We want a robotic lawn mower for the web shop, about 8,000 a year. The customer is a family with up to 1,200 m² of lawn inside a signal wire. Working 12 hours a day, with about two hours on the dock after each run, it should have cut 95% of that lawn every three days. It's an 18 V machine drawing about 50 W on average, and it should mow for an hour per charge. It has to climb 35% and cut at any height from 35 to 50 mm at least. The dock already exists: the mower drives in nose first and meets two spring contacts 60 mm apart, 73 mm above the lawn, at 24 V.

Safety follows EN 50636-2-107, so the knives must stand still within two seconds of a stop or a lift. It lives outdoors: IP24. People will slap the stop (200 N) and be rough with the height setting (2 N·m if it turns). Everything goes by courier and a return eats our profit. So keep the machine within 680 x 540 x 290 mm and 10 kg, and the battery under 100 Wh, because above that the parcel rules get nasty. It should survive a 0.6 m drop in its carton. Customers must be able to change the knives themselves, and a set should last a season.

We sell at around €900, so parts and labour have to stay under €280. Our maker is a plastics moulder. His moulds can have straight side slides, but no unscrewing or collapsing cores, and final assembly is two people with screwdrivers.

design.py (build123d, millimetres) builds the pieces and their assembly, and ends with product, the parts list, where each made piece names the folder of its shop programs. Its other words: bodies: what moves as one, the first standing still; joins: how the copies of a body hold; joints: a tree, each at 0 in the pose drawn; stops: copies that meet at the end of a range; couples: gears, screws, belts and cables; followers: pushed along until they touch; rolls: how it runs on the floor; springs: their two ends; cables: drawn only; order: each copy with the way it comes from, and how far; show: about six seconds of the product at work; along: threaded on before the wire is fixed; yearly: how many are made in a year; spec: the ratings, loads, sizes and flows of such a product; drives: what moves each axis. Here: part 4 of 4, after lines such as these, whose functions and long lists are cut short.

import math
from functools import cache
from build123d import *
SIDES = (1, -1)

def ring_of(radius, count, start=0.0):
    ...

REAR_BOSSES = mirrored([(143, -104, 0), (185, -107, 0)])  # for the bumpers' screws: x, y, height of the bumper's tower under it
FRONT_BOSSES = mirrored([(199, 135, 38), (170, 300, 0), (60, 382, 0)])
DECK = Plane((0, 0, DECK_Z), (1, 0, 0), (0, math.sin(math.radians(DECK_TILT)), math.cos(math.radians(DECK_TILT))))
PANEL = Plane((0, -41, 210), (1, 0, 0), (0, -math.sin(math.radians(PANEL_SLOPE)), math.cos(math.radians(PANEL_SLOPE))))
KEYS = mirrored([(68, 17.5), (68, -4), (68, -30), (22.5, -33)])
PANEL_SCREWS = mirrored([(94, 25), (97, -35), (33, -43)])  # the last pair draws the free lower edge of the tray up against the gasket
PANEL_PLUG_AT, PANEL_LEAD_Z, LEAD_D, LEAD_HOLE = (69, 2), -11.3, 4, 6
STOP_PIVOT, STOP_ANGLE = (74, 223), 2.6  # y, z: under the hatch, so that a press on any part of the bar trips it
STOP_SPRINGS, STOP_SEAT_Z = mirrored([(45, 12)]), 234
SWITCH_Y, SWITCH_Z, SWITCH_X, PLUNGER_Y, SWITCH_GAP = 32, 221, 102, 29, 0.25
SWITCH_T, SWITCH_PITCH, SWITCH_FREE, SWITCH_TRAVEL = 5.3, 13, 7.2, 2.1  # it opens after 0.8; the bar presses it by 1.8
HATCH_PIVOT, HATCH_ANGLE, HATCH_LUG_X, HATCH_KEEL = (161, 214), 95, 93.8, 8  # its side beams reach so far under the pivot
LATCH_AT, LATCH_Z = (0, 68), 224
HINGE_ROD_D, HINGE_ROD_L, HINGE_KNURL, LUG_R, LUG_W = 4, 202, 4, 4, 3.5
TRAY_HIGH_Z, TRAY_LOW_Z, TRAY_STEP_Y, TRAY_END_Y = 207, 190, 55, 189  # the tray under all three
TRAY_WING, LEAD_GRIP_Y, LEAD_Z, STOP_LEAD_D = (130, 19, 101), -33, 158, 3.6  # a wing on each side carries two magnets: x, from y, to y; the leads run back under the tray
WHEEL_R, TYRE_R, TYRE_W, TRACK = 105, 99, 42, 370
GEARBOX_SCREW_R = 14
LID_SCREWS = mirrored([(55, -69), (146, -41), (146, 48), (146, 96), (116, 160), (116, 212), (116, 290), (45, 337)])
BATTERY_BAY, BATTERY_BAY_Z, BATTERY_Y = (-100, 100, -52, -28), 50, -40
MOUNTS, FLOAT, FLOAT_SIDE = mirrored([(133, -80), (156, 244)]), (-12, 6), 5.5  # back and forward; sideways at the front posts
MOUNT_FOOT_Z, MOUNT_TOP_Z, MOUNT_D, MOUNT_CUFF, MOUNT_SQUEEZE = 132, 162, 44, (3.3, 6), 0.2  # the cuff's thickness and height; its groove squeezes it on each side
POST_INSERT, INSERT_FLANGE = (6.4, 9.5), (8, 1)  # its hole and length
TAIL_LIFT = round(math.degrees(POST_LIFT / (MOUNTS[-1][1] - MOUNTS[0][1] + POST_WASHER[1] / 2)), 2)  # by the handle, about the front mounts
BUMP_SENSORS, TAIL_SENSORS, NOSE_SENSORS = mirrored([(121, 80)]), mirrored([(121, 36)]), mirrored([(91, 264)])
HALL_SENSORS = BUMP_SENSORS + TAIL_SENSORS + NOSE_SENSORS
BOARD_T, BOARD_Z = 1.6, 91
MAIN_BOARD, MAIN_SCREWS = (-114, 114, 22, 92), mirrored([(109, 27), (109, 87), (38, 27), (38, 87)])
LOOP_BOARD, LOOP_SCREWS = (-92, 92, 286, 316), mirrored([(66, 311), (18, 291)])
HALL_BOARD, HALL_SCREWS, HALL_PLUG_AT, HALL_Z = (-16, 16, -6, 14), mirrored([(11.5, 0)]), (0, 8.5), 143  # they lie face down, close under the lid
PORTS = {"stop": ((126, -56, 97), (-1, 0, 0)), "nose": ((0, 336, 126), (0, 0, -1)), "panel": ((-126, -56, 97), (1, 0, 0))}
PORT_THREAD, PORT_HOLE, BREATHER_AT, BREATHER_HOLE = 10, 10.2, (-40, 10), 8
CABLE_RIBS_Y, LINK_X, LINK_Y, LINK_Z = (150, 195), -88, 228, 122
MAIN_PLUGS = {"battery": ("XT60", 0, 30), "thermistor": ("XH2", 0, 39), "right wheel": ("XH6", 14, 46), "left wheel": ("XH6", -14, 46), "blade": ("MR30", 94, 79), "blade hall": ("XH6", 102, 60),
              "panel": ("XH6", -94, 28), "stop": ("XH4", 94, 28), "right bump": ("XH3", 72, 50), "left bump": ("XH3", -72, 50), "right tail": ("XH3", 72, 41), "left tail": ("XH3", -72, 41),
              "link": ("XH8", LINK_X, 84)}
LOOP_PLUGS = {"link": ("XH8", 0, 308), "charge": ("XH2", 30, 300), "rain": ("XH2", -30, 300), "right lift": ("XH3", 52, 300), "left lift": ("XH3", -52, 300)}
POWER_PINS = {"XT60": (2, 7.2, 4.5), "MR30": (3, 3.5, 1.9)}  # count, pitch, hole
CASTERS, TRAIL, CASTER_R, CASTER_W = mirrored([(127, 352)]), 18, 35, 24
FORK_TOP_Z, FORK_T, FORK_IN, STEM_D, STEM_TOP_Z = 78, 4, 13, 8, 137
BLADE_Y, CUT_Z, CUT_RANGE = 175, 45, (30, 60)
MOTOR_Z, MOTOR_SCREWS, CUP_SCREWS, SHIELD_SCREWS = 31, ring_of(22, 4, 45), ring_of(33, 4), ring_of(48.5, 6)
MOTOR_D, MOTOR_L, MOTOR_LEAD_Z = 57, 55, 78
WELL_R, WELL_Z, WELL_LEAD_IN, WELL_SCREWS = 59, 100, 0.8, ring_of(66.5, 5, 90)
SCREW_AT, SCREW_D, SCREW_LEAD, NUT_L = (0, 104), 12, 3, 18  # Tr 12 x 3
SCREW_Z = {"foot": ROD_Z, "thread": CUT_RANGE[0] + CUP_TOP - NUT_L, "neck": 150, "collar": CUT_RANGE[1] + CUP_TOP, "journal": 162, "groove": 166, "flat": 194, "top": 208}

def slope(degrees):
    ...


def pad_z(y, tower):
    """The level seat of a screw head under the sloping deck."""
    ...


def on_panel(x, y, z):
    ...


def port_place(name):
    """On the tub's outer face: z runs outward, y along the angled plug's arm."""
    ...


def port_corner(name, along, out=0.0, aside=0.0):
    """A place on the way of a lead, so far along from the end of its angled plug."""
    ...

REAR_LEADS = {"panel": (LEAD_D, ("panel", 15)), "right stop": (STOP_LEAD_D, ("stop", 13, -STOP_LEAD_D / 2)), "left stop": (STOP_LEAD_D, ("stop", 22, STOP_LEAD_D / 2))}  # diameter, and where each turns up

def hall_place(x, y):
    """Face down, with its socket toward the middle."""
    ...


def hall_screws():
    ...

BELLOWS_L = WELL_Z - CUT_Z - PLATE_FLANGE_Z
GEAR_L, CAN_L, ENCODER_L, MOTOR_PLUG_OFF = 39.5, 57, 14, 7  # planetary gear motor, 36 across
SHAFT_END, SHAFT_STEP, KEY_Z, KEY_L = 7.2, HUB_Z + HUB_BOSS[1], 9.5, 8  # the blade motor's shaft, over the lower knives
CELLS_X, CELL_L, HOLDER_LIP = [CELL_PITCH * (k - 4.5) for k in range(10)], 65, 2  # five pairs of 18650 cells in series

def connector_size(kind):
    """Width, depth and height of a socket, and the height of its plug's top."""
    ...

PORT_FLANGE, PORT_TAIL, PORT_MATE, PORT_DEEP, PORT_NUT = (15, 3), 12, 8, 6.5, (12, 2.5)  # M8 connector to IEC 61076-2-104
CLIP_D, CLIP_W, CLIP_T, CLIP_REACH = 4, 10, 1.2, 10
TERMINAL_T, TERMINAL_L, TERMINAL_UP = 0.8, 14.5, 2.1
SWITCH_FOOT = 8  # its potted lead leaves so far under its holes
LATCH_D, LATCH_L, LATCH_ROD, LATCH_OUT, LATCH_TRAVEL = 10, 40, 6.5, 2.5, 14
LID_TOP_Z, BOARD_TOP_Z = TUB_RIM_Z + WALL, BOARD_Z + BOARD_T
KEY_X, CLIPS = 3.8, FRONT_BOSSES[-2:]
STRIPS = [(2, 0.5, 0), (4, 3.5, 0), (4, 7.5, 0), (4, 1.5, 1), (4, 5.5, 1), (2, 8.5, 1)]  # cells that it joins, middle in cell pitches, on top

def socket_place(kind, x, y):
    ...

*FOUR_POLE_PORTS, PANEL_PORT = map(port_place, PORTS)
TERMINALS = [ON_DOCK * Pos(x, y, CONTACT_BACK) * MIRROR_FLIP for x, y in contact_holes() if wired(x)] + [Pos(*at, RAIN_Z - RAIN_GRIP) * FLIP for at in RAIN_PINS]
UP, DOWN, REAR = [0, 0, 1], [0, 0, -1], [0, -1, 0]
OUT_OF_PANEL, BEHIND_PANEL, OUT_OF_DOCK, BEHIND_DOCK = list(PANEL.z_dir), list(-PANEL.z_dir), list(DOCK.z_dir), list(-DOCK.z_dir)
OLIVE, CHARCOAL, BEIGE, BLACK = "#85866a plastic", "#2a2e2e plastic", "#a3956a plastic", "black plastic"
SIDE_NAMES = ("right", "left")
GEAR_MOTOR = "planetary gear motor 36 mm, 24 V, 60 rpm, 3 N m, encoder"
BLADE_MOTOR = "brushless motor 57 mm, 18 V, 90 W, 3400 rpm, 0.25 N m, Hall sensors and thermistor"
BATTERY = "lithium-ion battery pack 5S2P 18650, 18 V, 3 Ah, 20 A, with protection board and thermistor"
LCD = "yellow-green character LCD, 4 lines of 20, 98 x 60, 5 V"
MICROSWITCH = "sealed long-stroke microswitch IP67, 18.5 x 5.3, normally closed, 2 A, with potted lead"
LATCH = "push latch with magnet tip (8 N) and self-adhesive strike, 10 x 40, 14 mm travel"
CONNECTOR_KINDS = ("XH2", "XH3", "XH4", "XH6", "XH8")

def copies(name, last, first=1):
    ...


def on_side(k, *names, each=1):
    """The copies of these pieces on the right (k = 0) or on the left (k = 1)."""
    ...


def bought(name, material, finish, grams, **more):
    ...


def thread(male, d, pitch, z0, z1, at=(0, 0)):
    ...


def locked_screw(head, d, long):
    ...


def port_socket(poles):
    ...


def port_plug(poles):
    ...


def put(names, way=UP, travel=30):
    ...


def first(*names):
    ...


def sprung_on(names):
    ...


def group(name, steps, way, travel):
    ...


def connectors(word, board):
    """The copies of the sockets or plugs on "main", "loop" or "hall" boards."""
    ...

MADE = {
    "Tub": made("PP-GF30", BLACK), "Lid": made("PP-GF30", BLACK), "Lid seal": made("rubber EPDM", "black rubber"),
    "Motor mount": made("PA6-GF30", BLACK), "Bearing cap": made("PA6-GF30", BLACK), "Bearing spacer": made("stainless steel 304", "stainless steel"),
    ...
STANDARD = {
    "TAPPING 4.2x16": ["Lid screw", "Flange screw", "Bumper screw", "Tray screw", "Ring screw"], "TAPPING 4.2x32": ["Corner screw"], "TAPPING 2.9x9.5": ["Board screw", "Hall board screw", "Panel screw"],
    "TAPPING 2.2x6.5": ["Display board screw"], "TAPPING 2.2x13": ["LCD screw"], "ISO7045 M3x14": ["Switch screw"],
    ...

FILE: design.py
SMALL_CIRCLIP = bought("shaft circlip DIN 471 8 x 0.8, groove 7.6 x 0.9", "spring steel", "blackened spring steel", 0.2, flexible=True)
UNITS = {
    **{f"{place} bearing {ring} ring": bought(f"sealed ball bearing {size}", "bearing steel 100Cr6", "steel", grams * share)
       for place, size, grams in (("Axle", "6805-2RS, 25 x 37 x 7", 22), ("Caster", "608-2RS, 8 x 22 x 7", 12)) for ring, share in (("inner", 0.25), ("outer", 0.75))},
    "Gearbox": bought(GEAR_MOTOR, "steel and zinc", "steel", 181.7, threads=[thread(False, 3, 0.5, 0, -7, at) for at in ring_of(GEARBOX_SCREW_R, 4, 45)]),
    "Wheel motor": bought(GEAR_MOTOR, "zinc steel", "grey zinc steel", 227), "Gearbox shaft": bought(GEAR_MOTOR, "steel C45", "steel", 11),
    "Blade motor": bought(BLADE_MOTOR, "aluminium and steel", "black paint", 520, threads=[thread(False, 4, 0.7, 0, 8, at) for at in MOTOR_SCREWS]),
    "Blade motor shaft": bought(BLADE_MOTOR, "steel C45", "steel", 30, threads=[thread(False, 4, 0.7, SHAFT_END, SHAFT_END + 11)]),
    "Key": bought("shaft key 2 x 2 x 8, DIN 6885 form B", "steel C45", "bright steel", 0.3),
    "Axle circlip": bought("shaft circlip DIN 471 25 x 1.2, groove 23.9 x 1.3", "spring steel", "blackened spring steel", 1.9, flexible=True),
    "Stem circlip": SMALL_CIRCLIP, "Caster circlip": SMALL_CIRCLIP, "Screw circlip": SMALL_CIRCLIP,
    "Caster bush": bought("sintered bronze bush 8 x 12 x 8", "sintered bronze SINT-A50, oil-soaked", "bronze", 3.3),
    "Gearbox screw": locked_screw("cap", 3, 8), "Motor screw": locked_screw("button", 4, 10), "Hub screw": locked_screw("button", 4, 12), "Disc screw": locked_screw("button", 4, 8),
    "Knob screw": locked_screw("button", 4, 8), "Knife screw": locked_screw("button", 5, 6), "Post screw": locked_screw("button", 5, 60), "Cup screw": locked_screw("button", 4, 10),
    "Shield screw": locked_screw("button", 4, 6), "Contact screw": locked_screw("button", 3, 12),
    "Post insert": bought("flanged heat-set insert M5 x 9.5, for a 6.4 hole, flange 8 x 1", "brass", "brass", 1.2, threads=[thread(False, 5, 0.8, 0, POST_INSERT[1])]),
    "Cup sleeve": bought("compression limiter M4, 4.3 x 6 x 3, brass", "brass", "brass", 0.35), "Contact sleeve": bought("round spacer M3 x 3, bore 3.2, outside 5, brass, nickel-plated", "brass", "nickel", 0.3),
    "Contact washer": bought("large washer ISO7093 M3, 9 x 0.8, brass, nickel-plated", "brass", "nickel", 0.4),
    "Shield washer": bought("large or penny washer ISO7093 M4, 12 x 1, stainless A2", "stainless steel 304", "stainless steel", 0.8),
    "Height pointer": bought("dowel pin ISO 2338 6 x 80, stainless A2", "stainless steel 304", "stainless steel", 17.8),
    "Stop pin": bought("half-length grooved pin ISO 8741 4 x 8, stainless A2", "stainless steel 304", "stainless steel", 0.8),
    "Lift magnet": bought("block magnet 30 x 10 x 5, neodymium N42, epoxy-coated", "neodymium", BLACK, 11.3),
    "Port socket": port_socket("4 poles, 3 A"), "Port plug": port_plug("4 poles, 3 A"), "Panel port socket": port_socket("6 poles, 1.5 A"), "Panel port plug": port_plug("6 poles, 1.5 A"),
    "Port nut": bought("panel nut M10 x 0.75, 12 across flats, 2.5 high", "brass, nickel-plated", "nickel", 1.2, threads=[thread(False, PORT_THREAD, 0.75, 0, PORT_NUT[1])]),
    "Wire clip": bought("nylon cable clip for a 4 mm bundle, 10 wide, 4.4 hole", "pa6", BLACK, 0.55, flexible=True),
    "Axle seal": bought("rotary shaft seal 28 x 40 x 7, type A, nbr", "rubber", "black rubber", 9.9), "Blade seal": bought("rotary shaft seal 12 x 22 x 7, type A, nbr", "rubber", "black rubber", 3.5),
    "Pointer seal": bought("rotary shaft seal 6 x 16 x 7, type A, nbr", "rubber", "black rubber", 2.3),
    "Wheel washer": bought("large or penny washer ISO7093 M10, 30 x 2.5, zinc steel", "mild steel", "zinc steel", 12.2),
    "Post washer": bought("large or penny washer M5, 30 x 1.5, zinc steel", "mild steel", "zinc steel", 8),
    "Hub washer": bought("thick washer M4, 12 x 3, stainless A2", "stainless steel 304", "stainless steel", 2.3),
    "LCD spacer": bought("round spacer M2.5 x 5, bore 2.7, outside 5, nylon", "pa6", "natural white nylon", 0.08),
    "Panel grommet": bought("rubber grommet for a 6 mm hole, gripping a 4 mm lead, for panels of 2 to 2.5 mm", "rubber", "black rubber", 0.2, flexible=True),
    "Breather": bought("rubber vent grommet with PTFE membrane, for an 8 mm hole, 2.6 mm panel, IP67", "rubber", "black rubber", 0.5, flexible=True),
    "Ring terminal": bought("bare ring lug M3 for 0.5 mm2 wire", "copper, tinned", "tin", 0.5),
    "Battery holder": bought(BATTERY, "PC-ABS", BLACK, 25), "Battery cell": bought(BATTERY, "steel", "#2f8f6a plastic", 43),
    "Battery strip": bought(BATTERY, "nickel", "nickel", 0.9), "Battery end strip": bought(BATTERY, "nickel", "nickel", 0.4), "Battery protection board": bought(BATTERY, "glass-filled epoxy board", "green", 12),
    "LCD board": bought(LCD, "glass-filled epoxy board", "green", 18.8), "LCD bezel": bought(LCD, "mild steel", "black", 14.8), "LCD glass": bought(LCD, "glass and acrylic light guide", "#b9c98a plastic", 33.6),
    "LCD header": bought("board spacer pin header 1 x 16, 2.54 pitch, 5 high", "pbt", BLACK, 1.5), "Key switch": bought("tactile switch PTS645, 7 high, surface mount, 1.6 N", "pa6", BLACK, 0.3),
    "Stop switch": bought(MICROSWITCH, "pbt", BLACK, 1.6), "Stop switch plunger": bought(MICROSWITCH, "pbt", "red plastic", 0.02),
    "Latch barrel": bought(LATCH, "pom", "grey plastic", 2.6), "Latch plunger": bought(LATCH, "pom", "white plastic", 2.1), "Latch strike": bought(LATCH, "zinc steel", "zinc steel", 1.9),
    "Panel socket": bought("JST XH side-entry socket, 6 pins, 3 A", "pa6", "white plastic", 0.7), "Panel plug": bought("JST XH plug, 6 pins, 3 A", "pa6", "white plastic", 0.6),
    **{f"{word} {kind}": bought(f"JST XH {word.lower()}, {kind[2:]} pins, 3 A", "pa6", "white plastic", 0.6) for word in ("Socket", "Plug") for kind in CONNECTOR_KINDS},
    **{f"{word} XT60": bought(f"Amass XT60 {word.lower()}, 2 pins, 30 A", "pa6", "#e8b818 plastic", 3.4) for word in ("Socket", "Plug")},
    **{f"{word} MR30": bought(f"Amass MR30 {word.lower()}, 3 pins, 15 A, 30 A for a minute", "pa6", "#e8b818 plastic", 1.4) for word in ("Socket", "Plug")},
}

BATTERY_COPIES = [*copies("Battery holder", 2), *copies("Battery cell", len(CELLS_X)), *copies("Battery strip", 4), *copies("Battery end strip", 2), "Battery protection board-1"]
LCD_COPIES = ["LCD board-1", "LCD bezel-1", "LCD glass-1"]
BODIES = {
    "chassis": ["Tub-1"],
    "shell": ["Shell-1", "Rear bumper-1", "Front bumper-1", "Label-1", "Console tray-1", "Panel housing-1", "Keypad foil-1", "Window pane-1", "Panel gasket-1", "Display board-1",
              "Panel socket-1", "Panel plug-1", "Panel grommet-1", "LCD header-1", "Latch barrel-1", "Hinge rod-1", *LCD_COPIES, *copies("Bumper screw", len(REAR_BOSSES + FRONT_BOSSES)), *copies("Key switch", len(KEYS)),
              *(copy for name in ("Corner screw", "Charging contact", "Rain electrode", "Electrode nut", "Stop switch", "Stop spring", "Stop pin", "Magnet", "Wire clip") for copy in copies(name, 2)),
              *(copy for name in ("Post insert", "Post", "Post washer", "Post screw", "Contact screw", "Contact sleeve", "Contact washer", "Contact nut", "Ring terminal", "Lift magnet", "Tray screw",
                                  "Display board screw", "LCD spacer", "LCD screw", "Switch screw", "Switch nut") for copy in copies(name, 4)),
              *copies("Panel screw", len(PANEL_SCREWS)), *copies("Panel washer", len(PANEL_SCREWS))],
    "hatch": ["Hatch-1", "Latch strike-1"],
    "latch": ["Latch plunger-1"],
    "stop bar": ["Stop bar-1"],
    "deck": ["Motor cup-1", "Motor plate-1", "Blade motor-1", "Blade seal-1", "Blade shield-1", "Bellows-1", "Height pointer-1",
             *(copy for name in ("Motor O-ring", "Motor screw", "Cup sleeve", "Cup screw") for copy in copies(name, 4)), *copies("Shield washer", len(SHIELD_SCREWS)), *copies("Shield screw", len(SHIELD_SCREWS))],
    "blade": ["Blade motor shaft-1", "Key-1", "Blade hub-1", "Hub washer-1", "Hub screw-1", "Blade disc-1", *copies("Disc screw", 3), *copies("Knife", 4), *copies("Knife insert", 8), *copies("Knife screw", 8)],
    "knob": ["Height screw-1", "Screw O-ring-1", "Screw washer-1", "Screw circlip-1", "Height knob-1", "Knob screw-1"],
}
JOINTS = [
    {"name": "float", "type": "turn-slide", "on": "chassis", "moves": "shell", "at": [0, MOUNTS[-1][1], MOUNT_TOP_Z], "axis": [0, 1, 0], "about": [-1, 0, 0],
     "range": {"slide": list(FLOAT), "turn": [0, TAIL_LIFT]}},
    # Shut, the latch's magnet holds the hatch; open, it leans past upright on its stops
    {"name": "hatch", "type": "hinge", "on": "shell", "moves": "hatch", "at": [0, *HATCH_PIVOT], "axis": [-1, 0, 0], "range": [0, HATCH_ANGLE], "holds_by": "hand"},
    {"name": "latch", "type": "slide", "on": "shell", "moves": "latch", "at": [*LATCH_AT, LATCH_Z], "axis": UP, "range": [-1.8, LATCH_TRAVEL]},
    {"name": "stop", "type": "hinge", "on": "shell", "moves": "stop bar", "at": [0, *STOP_PIVOT], "axis": [1, 0, 0], "range": [0, STOP_ANGLE]},
    {"name": "knob", "type": "hinge", "on": "chassis", "moves": "knob", "at": [*SCREW_AT, SCREW_Z["top"]], "axis": DOWN, "range": [(z - CUT_Z) * 360 / SCREW_LEAD for z in CUT_RANGE],
     "holds_by": ["Screw O-ring-1", "Lid-1"]},
    {"name": "height", "type": "slide", "on": "chassis", "moves": "deck", "at": [0, BLADE_Y, CUT_Z], "axis": UP, "range": [z - CUT_Z for z in CUT_RANGE]},
    {"name": "blade", "type": "hinge", "on": "deck", "moves": "blade", "at": [0, BLADE_Y, CUT_Z], "axis": DOWN},
]
JOINS = [
    ["Blade seal-1", "Motor plate-1", "press"], ["Pointer seal-1", "Lid-1", "press"], ["Height pointer-1", "Motor cup-1", "press"], ["Hinge rod-1", "Console tray-1", "press"],
    ["Label-1", "Rear bumper-1", "glue"], ["Latch barrel-1", "Console tray-1", "press"],
    ["Latch strike-1", "Hatch-1", "glue"], ["Keypad foil-1", "Panel housing-1", "glue"], ["Window pane-1", "Panel housing-1", "glue"], ["Keypad foil-1", "Window pane-1", "glue"],
    ["Panel gasket-1", "Console tray-1", "glue"],
    ["LCD header-1", "LCD board-1", "solder"], ["LCD header-1", "Display board-1", "solder"], ["Panel socket-1", "Display board-1", "solder"], ["Panel plug-1", "Panel socket-1", "press"],
    *([copy, "Tub-1", "press"] for copy in copies("Caster bearing outer ring", 4)), *([copy, "Blade disc-1", "press"] for copy in copies("Knife insert", 8)),
    *([copy, "Shell-1", "press"] for copy in copies("Post insert", 4)), *([copy, "Console tray-1", "press"] for copy in copies("Stop pin", 2)),
    *([copy, "Tub-1", "press"] for copy in copies("Shell mount", 4)),
    *([copy, holder, "glue"] for copy, holder in zip(copies("Magnet", 2) + copies("Lift magnet", 4), ["Console tray-1"] * 4 + ["Shell-1"] * 2)),
    *([copy, holder, "glue"] for copy, holder in zip(copies("Battery pad", 4), ["Battery holder-1"] * 2 + ["Battery holder-2"] * 2)),
    ["Battery protection board-1", "Battery holder-2", "glue"],
    *([copy, f"Battery cell-{int(mid) + 1}", "weld"] for copy, (_, mid, _) in zip(copies("Battery end strip", 2) + copies("Battery strip", 4), sorted(STRIPS, key=lambda strip: strip[0]))),
    *([copy, "Display board-1", "solder"] for copy in copies("Key switch", len(KEYS))),
    *([copy, "Main board-1", "solder"] for copy in connectors("Socket", "main")), *([copy, "Loop board-1", "solder"] for copy in connectors("Socket", "loop")),
    *([copy, board, "solder"] for copy, board in zip(connectors("Socket", "hall"), copies("Hall board", len(HALL_SENSORS)))),
    *([plug, socket, "press"] for board in ("main", "loop", "hall") for plug, socket in zip(connectors("Plug", board), connectors("Socket", board))),
]
for k, (side, s, caster) in enumerate(zip(SIDE_NAMES, SIDES, CASTERS)):
    BODIES[f"{side} wheel"] = on_side(k, "Gearbox shaft", "Stub axle", "Bearing spacer", "Axle circlip", "Wheel rim", "Tyre", "Wheel washer", "Wheel nut", "Wheel cap") + on_side(k, "Axle bearing inner ring", each=2)
    BODIES[f"{side} caster"] = on_side(k, "Caster fork", "Caster stem", "Stem circlip", "Caster axle", "Caster circlip") + on_side(k, "Caster bearing inner ring", each=2)
    BODIES[f"{side} caster wheel"] = on_side(k, "Caster wheel") + on_side(k, "Caster bush", each=2)
    BODIES[f"{side} switch"] = on_side(k, "Stop switch plunger")
    JOINTS += [
        {"name": f"{side} wheel", "type": "hinge", "on": "chassis", "moves": f"{side} wheel", "at": [s * TRACK / 2, 0, WHEEL_R], "axis": [-1, 0, 0]},
        {"name": f"{side} swivel", "type": "hinge", "on": "chassis", "moves": f"{side} caster", "at": [*caster, FORK_TOP_Z], "axis": UP},
        {"name": f"{side} caster wheel", "type": "hinge", "on": f"{side} caster", "moves": f"{side} caster wheel", "at": [caster[0], caster[1] - TRAIL, CASTER_R], "axis": [-1, 0, 0]},
        {"name": f"{side} switch", "type": "slide", "on": "shell", "moves": f"{side} switch", "at": [s * (SWITCH_X - SWITCH_T / 2), PLUNGER_Y, SWITCH_Z + SWITCH_FREE], "axis": DOWN, "range": [0, SWITCH_TRAVEL]},
    ]
    JOINS += [[*on_side(k, *pair), "press"] for pair in (("Axle seal", "Bearing cap"), ("Wheel cap", "Wheel rim"), ("Caster stem", "Caster fork"))]
    JOINS += [[*on_side(k, "Tyre", "Wheel rim"), "overmould"]]
    JOINS += [[copy, *on_side(k, holder), "press"] for name, holder in (("Caster bush", "Caster wheel"), ("Axle bearing inner ring", "Stub axle"), ("Caster bearing inner ring", "Caster stem"))
              for copy in on_side(k, name, each=2)]


def drive_steps(k):
    side, out, inward = SIDE_NAMES[k], [SIDES[k], 0, 0], [-SIDES[k], 0, 0]
    inner, outer = zip(on_side(k, "Axle bearing inner ring", each=2), on_side(k, "Axle bearing outer ring", each=2))
    axle = [first(*on_side(k, "Stub axle")), put(list(outer), inward), put(on_side(k, "Bearing spacer"), inward), put(list(inner), inward), sprung_on(on_side(k, "Axle circlip"))]
    cap = [first(*on_side(k, "Bearing cap")), put(on_side(k, "Axle seal"), out)]
    drive = [first(*on_side(k, "Gearbox", "Wheel motor", "Gearbox shaft")), put(on_side(k, "Motor mount"), out), put(on_side(k, "Gearbox screw", each=4), out),
             *group(f"{side} axle", axle, out, 30), put(on_side(k, "Cap O-ring"), out, 60), *group(f"{side} cap", cap, out, 60), sprung_on(on_side(k, "Flange O-ring"))]
    return [*group(f"{side} drive", drive, out, 140), put(on_side(k, "Flange screw", each=4), out, 60)]


def caster_steps(k):
    side, (right, left) = SIDE_NAMES[k], on_side(k, "Caster bush", each=2)
    lower, upper = zip(on_side(k, "Caster bearing inner ring", each=2), on_side(k, "Caster bearing outer ring", each=2))
    wheel = [first(*on_side(k, "Caster wheel")), put(right, [1, 0, 0]), put(left, [-1, 0, 0])]
    fork = [first(*on_side(k, "Caster fork")), put(on_side(k, "Caster stem"), DOWN, 120),
            *group(f"{side} roller", wheel, DOWN, 60), put(on_side(k, "Caster axle"), [-1, 0, 0], 45), sprung_on(on_side(k, "Caster circlip"))]
    return [put(list(lower), DOWN), put(list(upper)), *group(f"{side} fork", fork, DOWN, 100), sprung_on(on_side(k, "Stem circlip"))]


def wheel_steps(k):
    out = [SIDES[k], 0, 0]
    wheel = [first(*on_side(k, "Wheel rim")), {"put": on_side(k, "Tyre"), "in_place": "poured"}]  # the tyre is injected round the rim
    return [*group(f"{SIDE_NAMES[k]} tyre and rim", wheel, out, 50), *(put(on_side(k, name), out) for name in ("Wheel washer", "Wheel nut", "Wheel cap"))]


def port_steps(name):
    k, out = list(PORTS).index(name), Plane(port_place(name)).z_dir
    socket = [first([*copies("Port socket", len(FOUR_POLE_PORTS)), "Panel port socket-1"][k]), put(on_side(k, "Port O-ring"), list(-out), 20)]
    return [*group(f"{name} port", socket, list(out), 20), put(on_side(k, "Port nut"), list(-out), 12)]


def switch_steps(k):
    out, inward = [SIDES[k], 0, 0], [-SIDES[k], 0, 0]
    return [put(on_side(k, "Stop switch", "Stop switch plunger")), put(on_side(k, "Switch screw", each=2), out, 20), put(on_side(k, "Switch nut", each=2), inward, 8)]


DECK_STEPS = [
    first("Motor plate-1"), put("Blade seal-1", DOWN), put(copies("Motor O-ring", 4)), put("Bellows-1"), put("Bellows ring-1"), put("Motor cup-1", UP, 70), put(copies("Cup sleeve", 4), UP, 80),
    put(copies("Cup screw", 4), UP, 80), put(["Blade motor-1", "Blade motor shaft-1"], UP, 100), put(copies("Motor screw", 4), DOWN), put("Key-1", [1, 0, 0], 10), put("Height pointer-1"),
    put("Height screw-1", UP, 70), put("Screw washer-1", DOWN), sprung_on(["Screw circlip-1", "Screw O-ring-1"]),
]
DISC_STEPS = [first("Blade disc-1"), put(copies("Knife insert", 8)), put(copies("Knife", 4), DOWN), put(copies("Knife screw", 8), DOWN)]
BATTERY_STEPS = [first(*BATTERY_COPIES), put(copies("Battery pad", 2), DOWN), put(copies("Battery pad", 4, 3))]
HALL_STEPS = [
    *(step for k, (socket, plug) in enumerate(zip(connectors("Socket", "hall"), connectors("Plug", "hall")), 1)
      for step in group(f"Hall sensor {k}", [first(f"Hall board-{k}"), put(socket, DOWN), put(plug, DOWN)], UP, 30)),
    put(copies("Hall board screw", len(hall_screws()))),
]
DISPLAY_STEPS = [
    first("Display board-1"), put(copies("Key switch", len(KEYS)), OUT_OF_PANEL), put(["Panel socket-1", "LCD header-1", *copies("LCD spacer", 4)], BEHIND_PANEL), put(LCD_COPIES, BEHIND_PANEL),
]
PANEL_STEPS = [
    first("Panel housing-1"), put("Panel grommet-1", list(PANEL.y_dir), 10), put("Window pane-1", OUT_OF_PANEL), put("Keypad foil-1", OUT_OF_PANEL), *group("display", DISPLAY_STEPS, BEHIND_PANEL, 30),
    put(copies("Display board screw", 4) + copies("LCD screw", 4), BEHIND_PANEL), {"put": ["Panel plug-1"], "path": [list(PANEL.y_dir * 9), list(PANEL.z_dir * -20)]},
]
HATCH_STEPS = [first("Hatch-1"), put("Latch strike-1", DOWN)]
CONSOLE_STEPS = [
    first("Console tray-1"), put(copies("Magnet", 2) + copies("Lift magnet", 2), DOWN), put(["Latch barrel-1", "Latch plunger-1"], UP, 50), *switch_steps(0), *switch_steps(1),
    put("Panel gasket-1", OUT_OF_PANEL), *group("keypad", PANEL_STEPS, OUT_OF_PANEL, 40), *(put(copies(name, len(PANEL_SCREWS)), BEHIND_PANEL) for name in ("Panel washer", "Panel screw")),
    put(copies("Stop spring", 2)), put("Stop bar-1"), *(put(on_side(k, "Stop pin"), [s, 0, 0], 15) for k, s in enumerate(SIDES)),
    *group("hatch with strike", HATCH_STEPS, UP, 40), put("Hinge rod-1", [1, 0, 0], HINGE_ROD_L + 10),
]
NOSE_STEPS = [
    first("Front bumper-1"), *(put(copies(name, count), OUT_OF_DOCK) for name, count in (("Contact sleeve", 4), ("Charging contact", 2), ("Contact screw", 4))),
    *(put(copies(name, count), BEHIND_DOCK) for name, count in (("Contact washer", 4), ("Ring terminal", 2), ("Contact nut", 4))),
    put(copies("Rain electrode", 2)), put(copies("Ring terminal", 4, 3), DOWN), put(copies("Electrode nut", 2), DOWN),
]
BODY_STEPS = [
    first("Shell-1"), put(copies("Post insert", 4) + copies("Lift magnet", 4, 3), DOWN, 50), *group("console", CONSOLE_STEPS, DOWN, 130), put(copies("Tray screw", 4), DOWN, 80),
    *group("nose", NOSE_STEPS, DOWN, 60), put("Rear bumper-1", list(-DECK.y_dir), 70), put(copies("Wire clip", 2), DOWN),
    put(copies("Bumper screw", len(REAR_BOSSES + FRONT_BOSSES)) + copies("Corner screw", 2), DOWN, 120), put("Label-1", REAR),
]
ORDER = [
    first("Tub-1"), *port_steps("stop"), *port_steps("panel"), *drive_steps(0), *drive_steps(1), *caster_steps(0), *caster_steps(1),
    put(copies("Guide rod", 2), UP, 70), *group("cutting deck", DECK_STEPS, UP, 130), put(copies("Ring screw", len(WELL_SCREWS)), UP, 70),
    *group("controller", [first("Main board-1"), put(connectors("Socket", "main"))], UP, 70), *group("loop receiver", [first("Loop board-1"), put(connectors("Socket", "loop"))], UP, 70),
    put(copies("Board screw", len(MAIN_SCREWS + LOOP_SCREWS)), UP, 70), *port_steps("nose"), *HALL_STEPS, *group("battery", BATTERY_STEPS, UP, 100), put("Plug MR30-1", [0, 1, 0], 12),
    put([plug for plug in connectors("Plug", "main") + connectors("Plug", "loop") if plug != "Plug MR30-1"], UP, 20),
    put("Lid seal-1"), *group("cover", [first("Lid-1"), put("Breather-1")], UP, 90), put(copies("Lid screw", len(LID_SCREWS))), put("Pointer seal-1", UP, 50),
    put("Height knob-1"), put("Knob screw-1"), *wheel_steps(0), *wheel_steps(1), put(copies("Shell mount", 4)),
    *group("body", BODY_STEPS, UP, 180), *(put(copies(name, 4), DOWN, 180) for name in ("Post", "Post washer", "Post screw")),
    *(put(plug, list(Plane(port_place(name)).z_dir), 10) for name, plug in zip(PORTS, [*copies("Port plug", len(FOUR_POLE_PORTS)), "Panel port plug-1"])),  # from below, where they hang in the open
    put("Blade shield-1", DOWN, 80), *(put(copies(name, len(SHIELD_SCREWS)), DOWN, 50) for name in ("Shield washer", "Shield screw")),
    put("Blade hub-1", DOWN), put("Hub washer-1", DOWN), put("Hub screw-1", DOWN),
    *group("knife disc", DISC_STEPS, DOWN, 60), put(copies("Disc screw", 3), DOWN),
]

CABLE_BEND = 3.3  # diameters


def lead(d, finish, *corners):
    """A cable from corner to corner (body, x, y, z), with a round bend at each."""
    points = [Vector(*corner[1:]) for corner in corners]
    ways = [(b - a).normalized() for a, b in zip(points, points[1:])]
    through = [(corners[0][0], points[0], ways[0])]
    for (body, *_), point, a, b in zip(corners[1:], points[1:], ways, ways[1:]):
        back = CABLE_BEND * d * slope(a.get_angle(b) / 2)
        through += [(body, point - a * back, a), (body, point + b * back, b)]
    through.append((corners[-1][0], points[-1], ways[-1]))
    return {"d": d, "finish": finish, "through": [[body, list(point), list(way)] for body, point, way in through]}


def down_to(plug, z, aside=0.0):
    """The last two corners of a cable that comes down into a plug from the height z."""
    kind, x, y = plug
    return ("chassis", x + aside, y, z), ("chassis", x + aside, y, BOARD_TOP_Z + connector_size(kind)[3])


def hall_lead(at, plug, z):
    """Three cores, from a Hall board down to the height z and across to their plug."""
    x, y, top = (hall_place(*at) * Pos(*HALL_PLUG_AT, BOARD_T + connector_size("XH3")[3])).position
    return lead(3.4, "grey plastic", ("chassis", x, y, top), ("chassis", x, y, z), *down_to(plug, z))


def behind_port(name, *depths, aside=0.0, down=0.0):
    """The first corners of a wire that leaves a port's tail, inside the tub."""
    return [("chassis", *(port_place(name) * Pos(aside, down, -PORT_TAIL - depth)).position) for depth in (0, *depths)]


def rear_pigtail(name):
    """From a rear port up, over the gear motor and down to the main board."""
    tail, corner = behind_port(name, 14)
    return lead(LEAD_D, "grey plastic", tail, corner, (*corner[:3], PIGTAIL_Z), *down_to(MAIN_PLUGS[name], PIGTAIL_Z))


def nose_pigtail(plug, colour, lane):
    """lane: 1 above and to the outer pin, -1 below and to the inner one."""
    s = math.copysign(1.25, LOOP_PLUGS[plug][1])
    corners = behind_port("nose", 7, aside=s, down=-1.25 * lane)
    return lead(1.4, f"{colour} plastic", *corners, *down_to(LOOP_PLUGS[plug], corners[-1][3], s * lane))


def rear_lead(name, finish, *corners):
    """From the console through its fork under the tray, down behind the tub and round into its plug. The bend leaves it slack for the shell's float."""
    d, (port, along, *out) = REAR_LEADS[name]
    x, y, z = port_corner(port, along, *out)
    return lead(d, finish, *(("shell", *corner) for corner in corners), ("shell", x, LEAD_GRIP_Y + 25, LEAD_Z), ("shell", x, y, LEAD_Z), ("chassis", x, y, z), ("chassis", *port_corner(port, 0, *out)))


def nose_wire(terminal, lane, finish):
    """From a ring terminal in the nose through a clip, down a slack loop and up into the plug. lane: 1 outside, -1 inside."""
    start, on = ((terminal * Pos(0, TERMINAL_L + more, TERMINAL_UP)).position for more in (0, 8))
    (clip_x, clip_y, _), s, half = CLIPS[0], math.copysign(1, start.X), 0.95
    x, z, turn_y = s * (clip_x - CLIP_REACH + lane * half), pad_z(clip_y, 0) - CLIP_T - CLIP_D / 2, clip_y - 20
    end = port_corner("nose", 0, -lane * half, s * half)
    low = end.Z - 14 - lane * 1.2
    return lead(1.8, finish, ("shell", *start), ("shell", *on), ("shell", x, clip_y + 18 + 2 * lane, z), ("shell", x, turn_y, z), ("chassis", x, turn_y, low), ("chassis", end.X, end.Y, low), ("chassis", *end))


MOTOR_OUTLET, PACK_LEAD_Z, PIGTAIL_Z = (MOTOR_D / 2 + 2, CUT_Z + MOTOR_LEAD_Z), 128.5, 129
BLADE_PLUG = (socket_place(*MAIN_PLUGS["blade"]) * Pos(0, 0, connector_size("MR30")[3])).position
SWITCH_LEAD_X = SWITCH_X - SWITCH_T / 2
# Supply: the 18 V 3 Ah pack gives VBAT through a 30 A plug and a 20 A fuse: 8.4 A with all three drives at their rated torque, 15.7 A at their peaks.
# The power key latches on a step-down converter (5 V 1 A, and from it 3.3 V 0.3 A) and the gate supply (12 V 0.1 A, fused). A coin cell keeps the clock.
# Wheel motors (1 A, 1.4 A limit): a DRV8871 each; their encoders (3.3 V) go to the controller, in the same 6-core lead. Both sockets have the same pins.
# Blade motor (6.2 A rated; a comparator on the shunt limits it to 12.6 A, which gives 0.5 N m): three MOSFET half bridges, by the 3 x 1 mm2 lead; its Hall sensors (5 V) and thermistor by the 6-core lead.
# It brakes by shorted windings: 27 A at first, falling with a time constant of 0.5 s, which the low sides and the MR30 plug bear.
# Stop bar: two switches that open, each by its own 2-core lead to the 4-pole port. Either one takes the supply off the wheels, turns the blade's high sides off
# and its low sides on, through gates that the controller cannot override. The blade also brakes while the controller is in reset.
# Bump and tail lift sensors (3.3 V): a 3-core lead each to the main board. Those of the nose go to the loop board, and so, by the nose's port, do the rain electrodes
# and the charging contacts (24 V 1.8 A, fused); on by the 8-core link to the charger on the main board (21 V, 1.8 A).
# Keypad and display (5 V): I2C and the power key, by the 6-core panel lead and its port.
CABLES = [
    *(lead(3.4, f"{colour} plastic", ("chassis", x, BATTERY_Y + 10, PACK_LEAD_Z), *down_to(MAIN_PLUGS["battery"], PACK_LEAD_Z, x)) for colour, s in (("black", 1), ("red", -1)) for x in [s * POWER_PINS["XT60"][1] / 2]),
    lead(2.4, "grey plastic", ("chassis", 0, BATTERY_Y + 10, PACK_LEAD_Z), *down_to(MAIN_PLUGS["thermistor"], PACK_LEAD_Z)),
    *(lead(3.6, "grey plastic", ("chassis", s * 20, 7.5, WHEEL_R + MOTOR_PLUG_OFF), *down_to(MAIN_PLUGS[f"{side} wheel"], 118)) for side, s in zip(SIDE_NAMES, SIDES)),
    lead(6, "black rubber", *(("deck", x, BLADE_Y - 4, MOTOR_OUTLET[1]) for x in (MOTOR_OUTLET[0], BLADE_PLUG.X - 6)), ("chassis", *(BLADE_PLUG + Vector(0, 12, 0))), ("chassis", *BLADE_PLUG)),
    lead(4, "grey plastic", ("deck", MOTOR_OUTLET[0], BLADE_Y + 4, MOTOR_OUTLET[1]), ("deck", 96, BLADE_Y + 4, MOTOR_OUTLET[1]), *down_to(MAIN_PLUGS["blade hall"], 120)),
    lead(5, "grey plastic", *down_to(MAIN_PLUGS["link"], LINK_Z)[::-1], ("chassis", LINK_X, LINK_Y, LINK_Z), ("chassis", 0, LINK_Y, LINK_Z), *down_to(LOOP_PLUGS["link"], LINK_Z)),
    *(hall_lead(at, plugs[f"{side} {name}"], z) for name, sensors, plugs, z in (("bump", BUMP_SENSORS, MAIN_PLUGS, 114), ("tail", TAIL_SENSORS, MAIN_PLUGS, 118), ("lift", NOSE_SENSORS, LOOP_PLUGS, 117))
      for side, at in zip(SIDE_NAMES, sensors)),
    # From the ports to the boards
    rear_pigtail("stop"), rear_pigtail("panel"),
    *(nose_pigtail(plug, colour, lane) for plug, colours in (("charge", ("red", "black")), ("rain", ("blue", "blue"))) for colour, lane in zip(colours, SIDES)),
    # From the body to the ports
    rear_lead("panel", "grey plastic", *(on_panel(PANEL_PLUG_AT[0], y, PANEL_LEAD_Z) for y in (PANEL_PLUG_AT[1] + 10, 48)), *((PANEL_PLUG_AT[0], 22, z) for z in (226, LEAD_Z))),
    rear_lead("right stop", "black rubber", *((SWITCH_LEAD_X, SWITCH_Y, z) for z in (SWITCH_Z - SWITCH_FOOT, LEAD_Z))),
    rear_lead("left stop", "black rubber", *((-SWITCH_LEAD_X, SWITCH_Y, z) for z in (SWITCH_Z - SWITCH_FOOT, LEAD_Z + 6)), (SWITCH_LEAD_X - 9, SWITCH_Y, LEAD_Z + 6)),
    *(nose_wire(terminal, lane, f"{colour} plastic") for terminal, lane, colour in zip(TERMINALS, (1, 1, -1, -1), ("black", "red", "blue", "blue"))),
]

product = {
    "name": "Robotic lawn mower",
    "yearly": 8000,
    "pieces": {**{name: {"folder": name.lower().replace(" ", "_"), **entry} for name, entry in MADE.items()},
               **{name: {"bought": size} for size, names in STANDARD.items() for name in names}, **UNITS},
    "bodies": BODIES,
    "joins": JOINS,
    "joints": JOINTS,
    "stops": [
        *({"joint": "float.slide", "at": end, "between": ["Post-1", "Tub-1"]} for end in FLOAT), {"joint": "float.turn", "at": TAIL_LIFT, "between": ["Post washer-1", "Tub-1"]},
        *({"joint": "stop", "at": angle, "between": ["Stop bar-1", "Console tray-1"]} for angle in (0, STOP_ANGLE)),
        *({"joint": "height", "at": z - CUT_Z, "between": ["Motor cup-1", other]} for z, other in zip(CUT_RANGE, ("Screw washer-1", "Height screw-1"))),
        {"joint": "hatch", "at": HATCH_ANGLE, "between": ["Hatch-1", "Console tray-1"]},
    ],
    "couples": [{"follows": "height", "drive": "knob", "ratio": SCREW_LEAD / 360, "between": ["Motor cup-1", "Height screw-1"]}],
    "followers": [{"joint": "latch", "between": ["Latch plunger-1", "Latch strike-1"], "toward": 1},
                  *({"joint": f"{side} switch", "between": [*on_side(k, "Stop switch plunger"), "Stop bar-1"], "toward": -1} for k, side in enumerate(SIDE_NAMES))],
    "springs": [*({"copy": copy, "from": ["shell", [*at, TRAY_HIGH_Z]], "to": ["stop bar", [*at, STOP_SEAT_Z]]} for copy, at in zip(copies("Stop spring", 2), STOP_SPRINGS)),
                *({"copy": copy, "from": ["chassis", [*at, MOUNT_FOOT_Z]], "to": ["shell", [*at, MOUNT_TOP_Z]]} for copy, at in zip(copies("Shell mount", 4), MOUNTS)),
                {"copy": "Bellows-1", "from": ["chassis", [0, BLADE_Y, WELL_Z]], "to": ["deck", [0, BLADE_Y, WELL_Z - BELLOWS_L]]}],

    "rolls": {"along": [0, 1, 0], "wheels": [[f"{side} {joint}", *on_side(k, name)] for joint, name in (("wheel", "Tyre"), ("caster wheel", "Caster wheel")) for k, side in enumerate(SIDE_NAMES)]},
    "drives": [*({"joint": f"{side} wheel", "by": on_side(k, "Gearbox", "Gearbox shaft"), "rated": 3, "peak": 4, "speed": 230} for k, side in enumerate(SIDE_NAMES)),
               {"joint": "blade", "by": ["Blade motor-1", "Blade motor shaft-1"], "rated": 0.25, "peak": 0.5, "speed": 3400 * 6}],
    "cables": CABLES,
    "order": ORDER,
    "show": [
        {"move": {"hatch": HATCH_ANGLE}, "seconds": 0.7}, {"move": {"knob": -1200}, "seconds": 0.9}, {"move": {"hatch": 0}, "seconds": 0.5},
        {"move": {"roll": 450, "blade": 3600}, "seconds": 1.8, "steady": True}, {"move": {"float.slide": FLOAT[0]}, "seconds": 0.2},
        {"move": {"float.slide": 0, "roll": 250, "blade": 5400, "right swivel": 180, "left swivel": -180}, "seconds": 1.2}, {"move": {"stop": STOP_ANGLE}, "seconds": 0.3}, {"move": {"stop": 0}, "seconds": 0.2},
        {"move": {"float.turn": TAIL_LIFT}, "seconds": 0.3}, {"move": {"float.turn": 0}, "seconds": 0.3},
    ],
    "spec": {"size": [490, 600, 245], "grams": 8500, "volts": 18, "watts": 50, "run_hours": 1, "ip": 24,
             "loads": [{"joint": "stop", "newtons": 200}, {"joint": "knob", "newton_metres": 2}]},
}
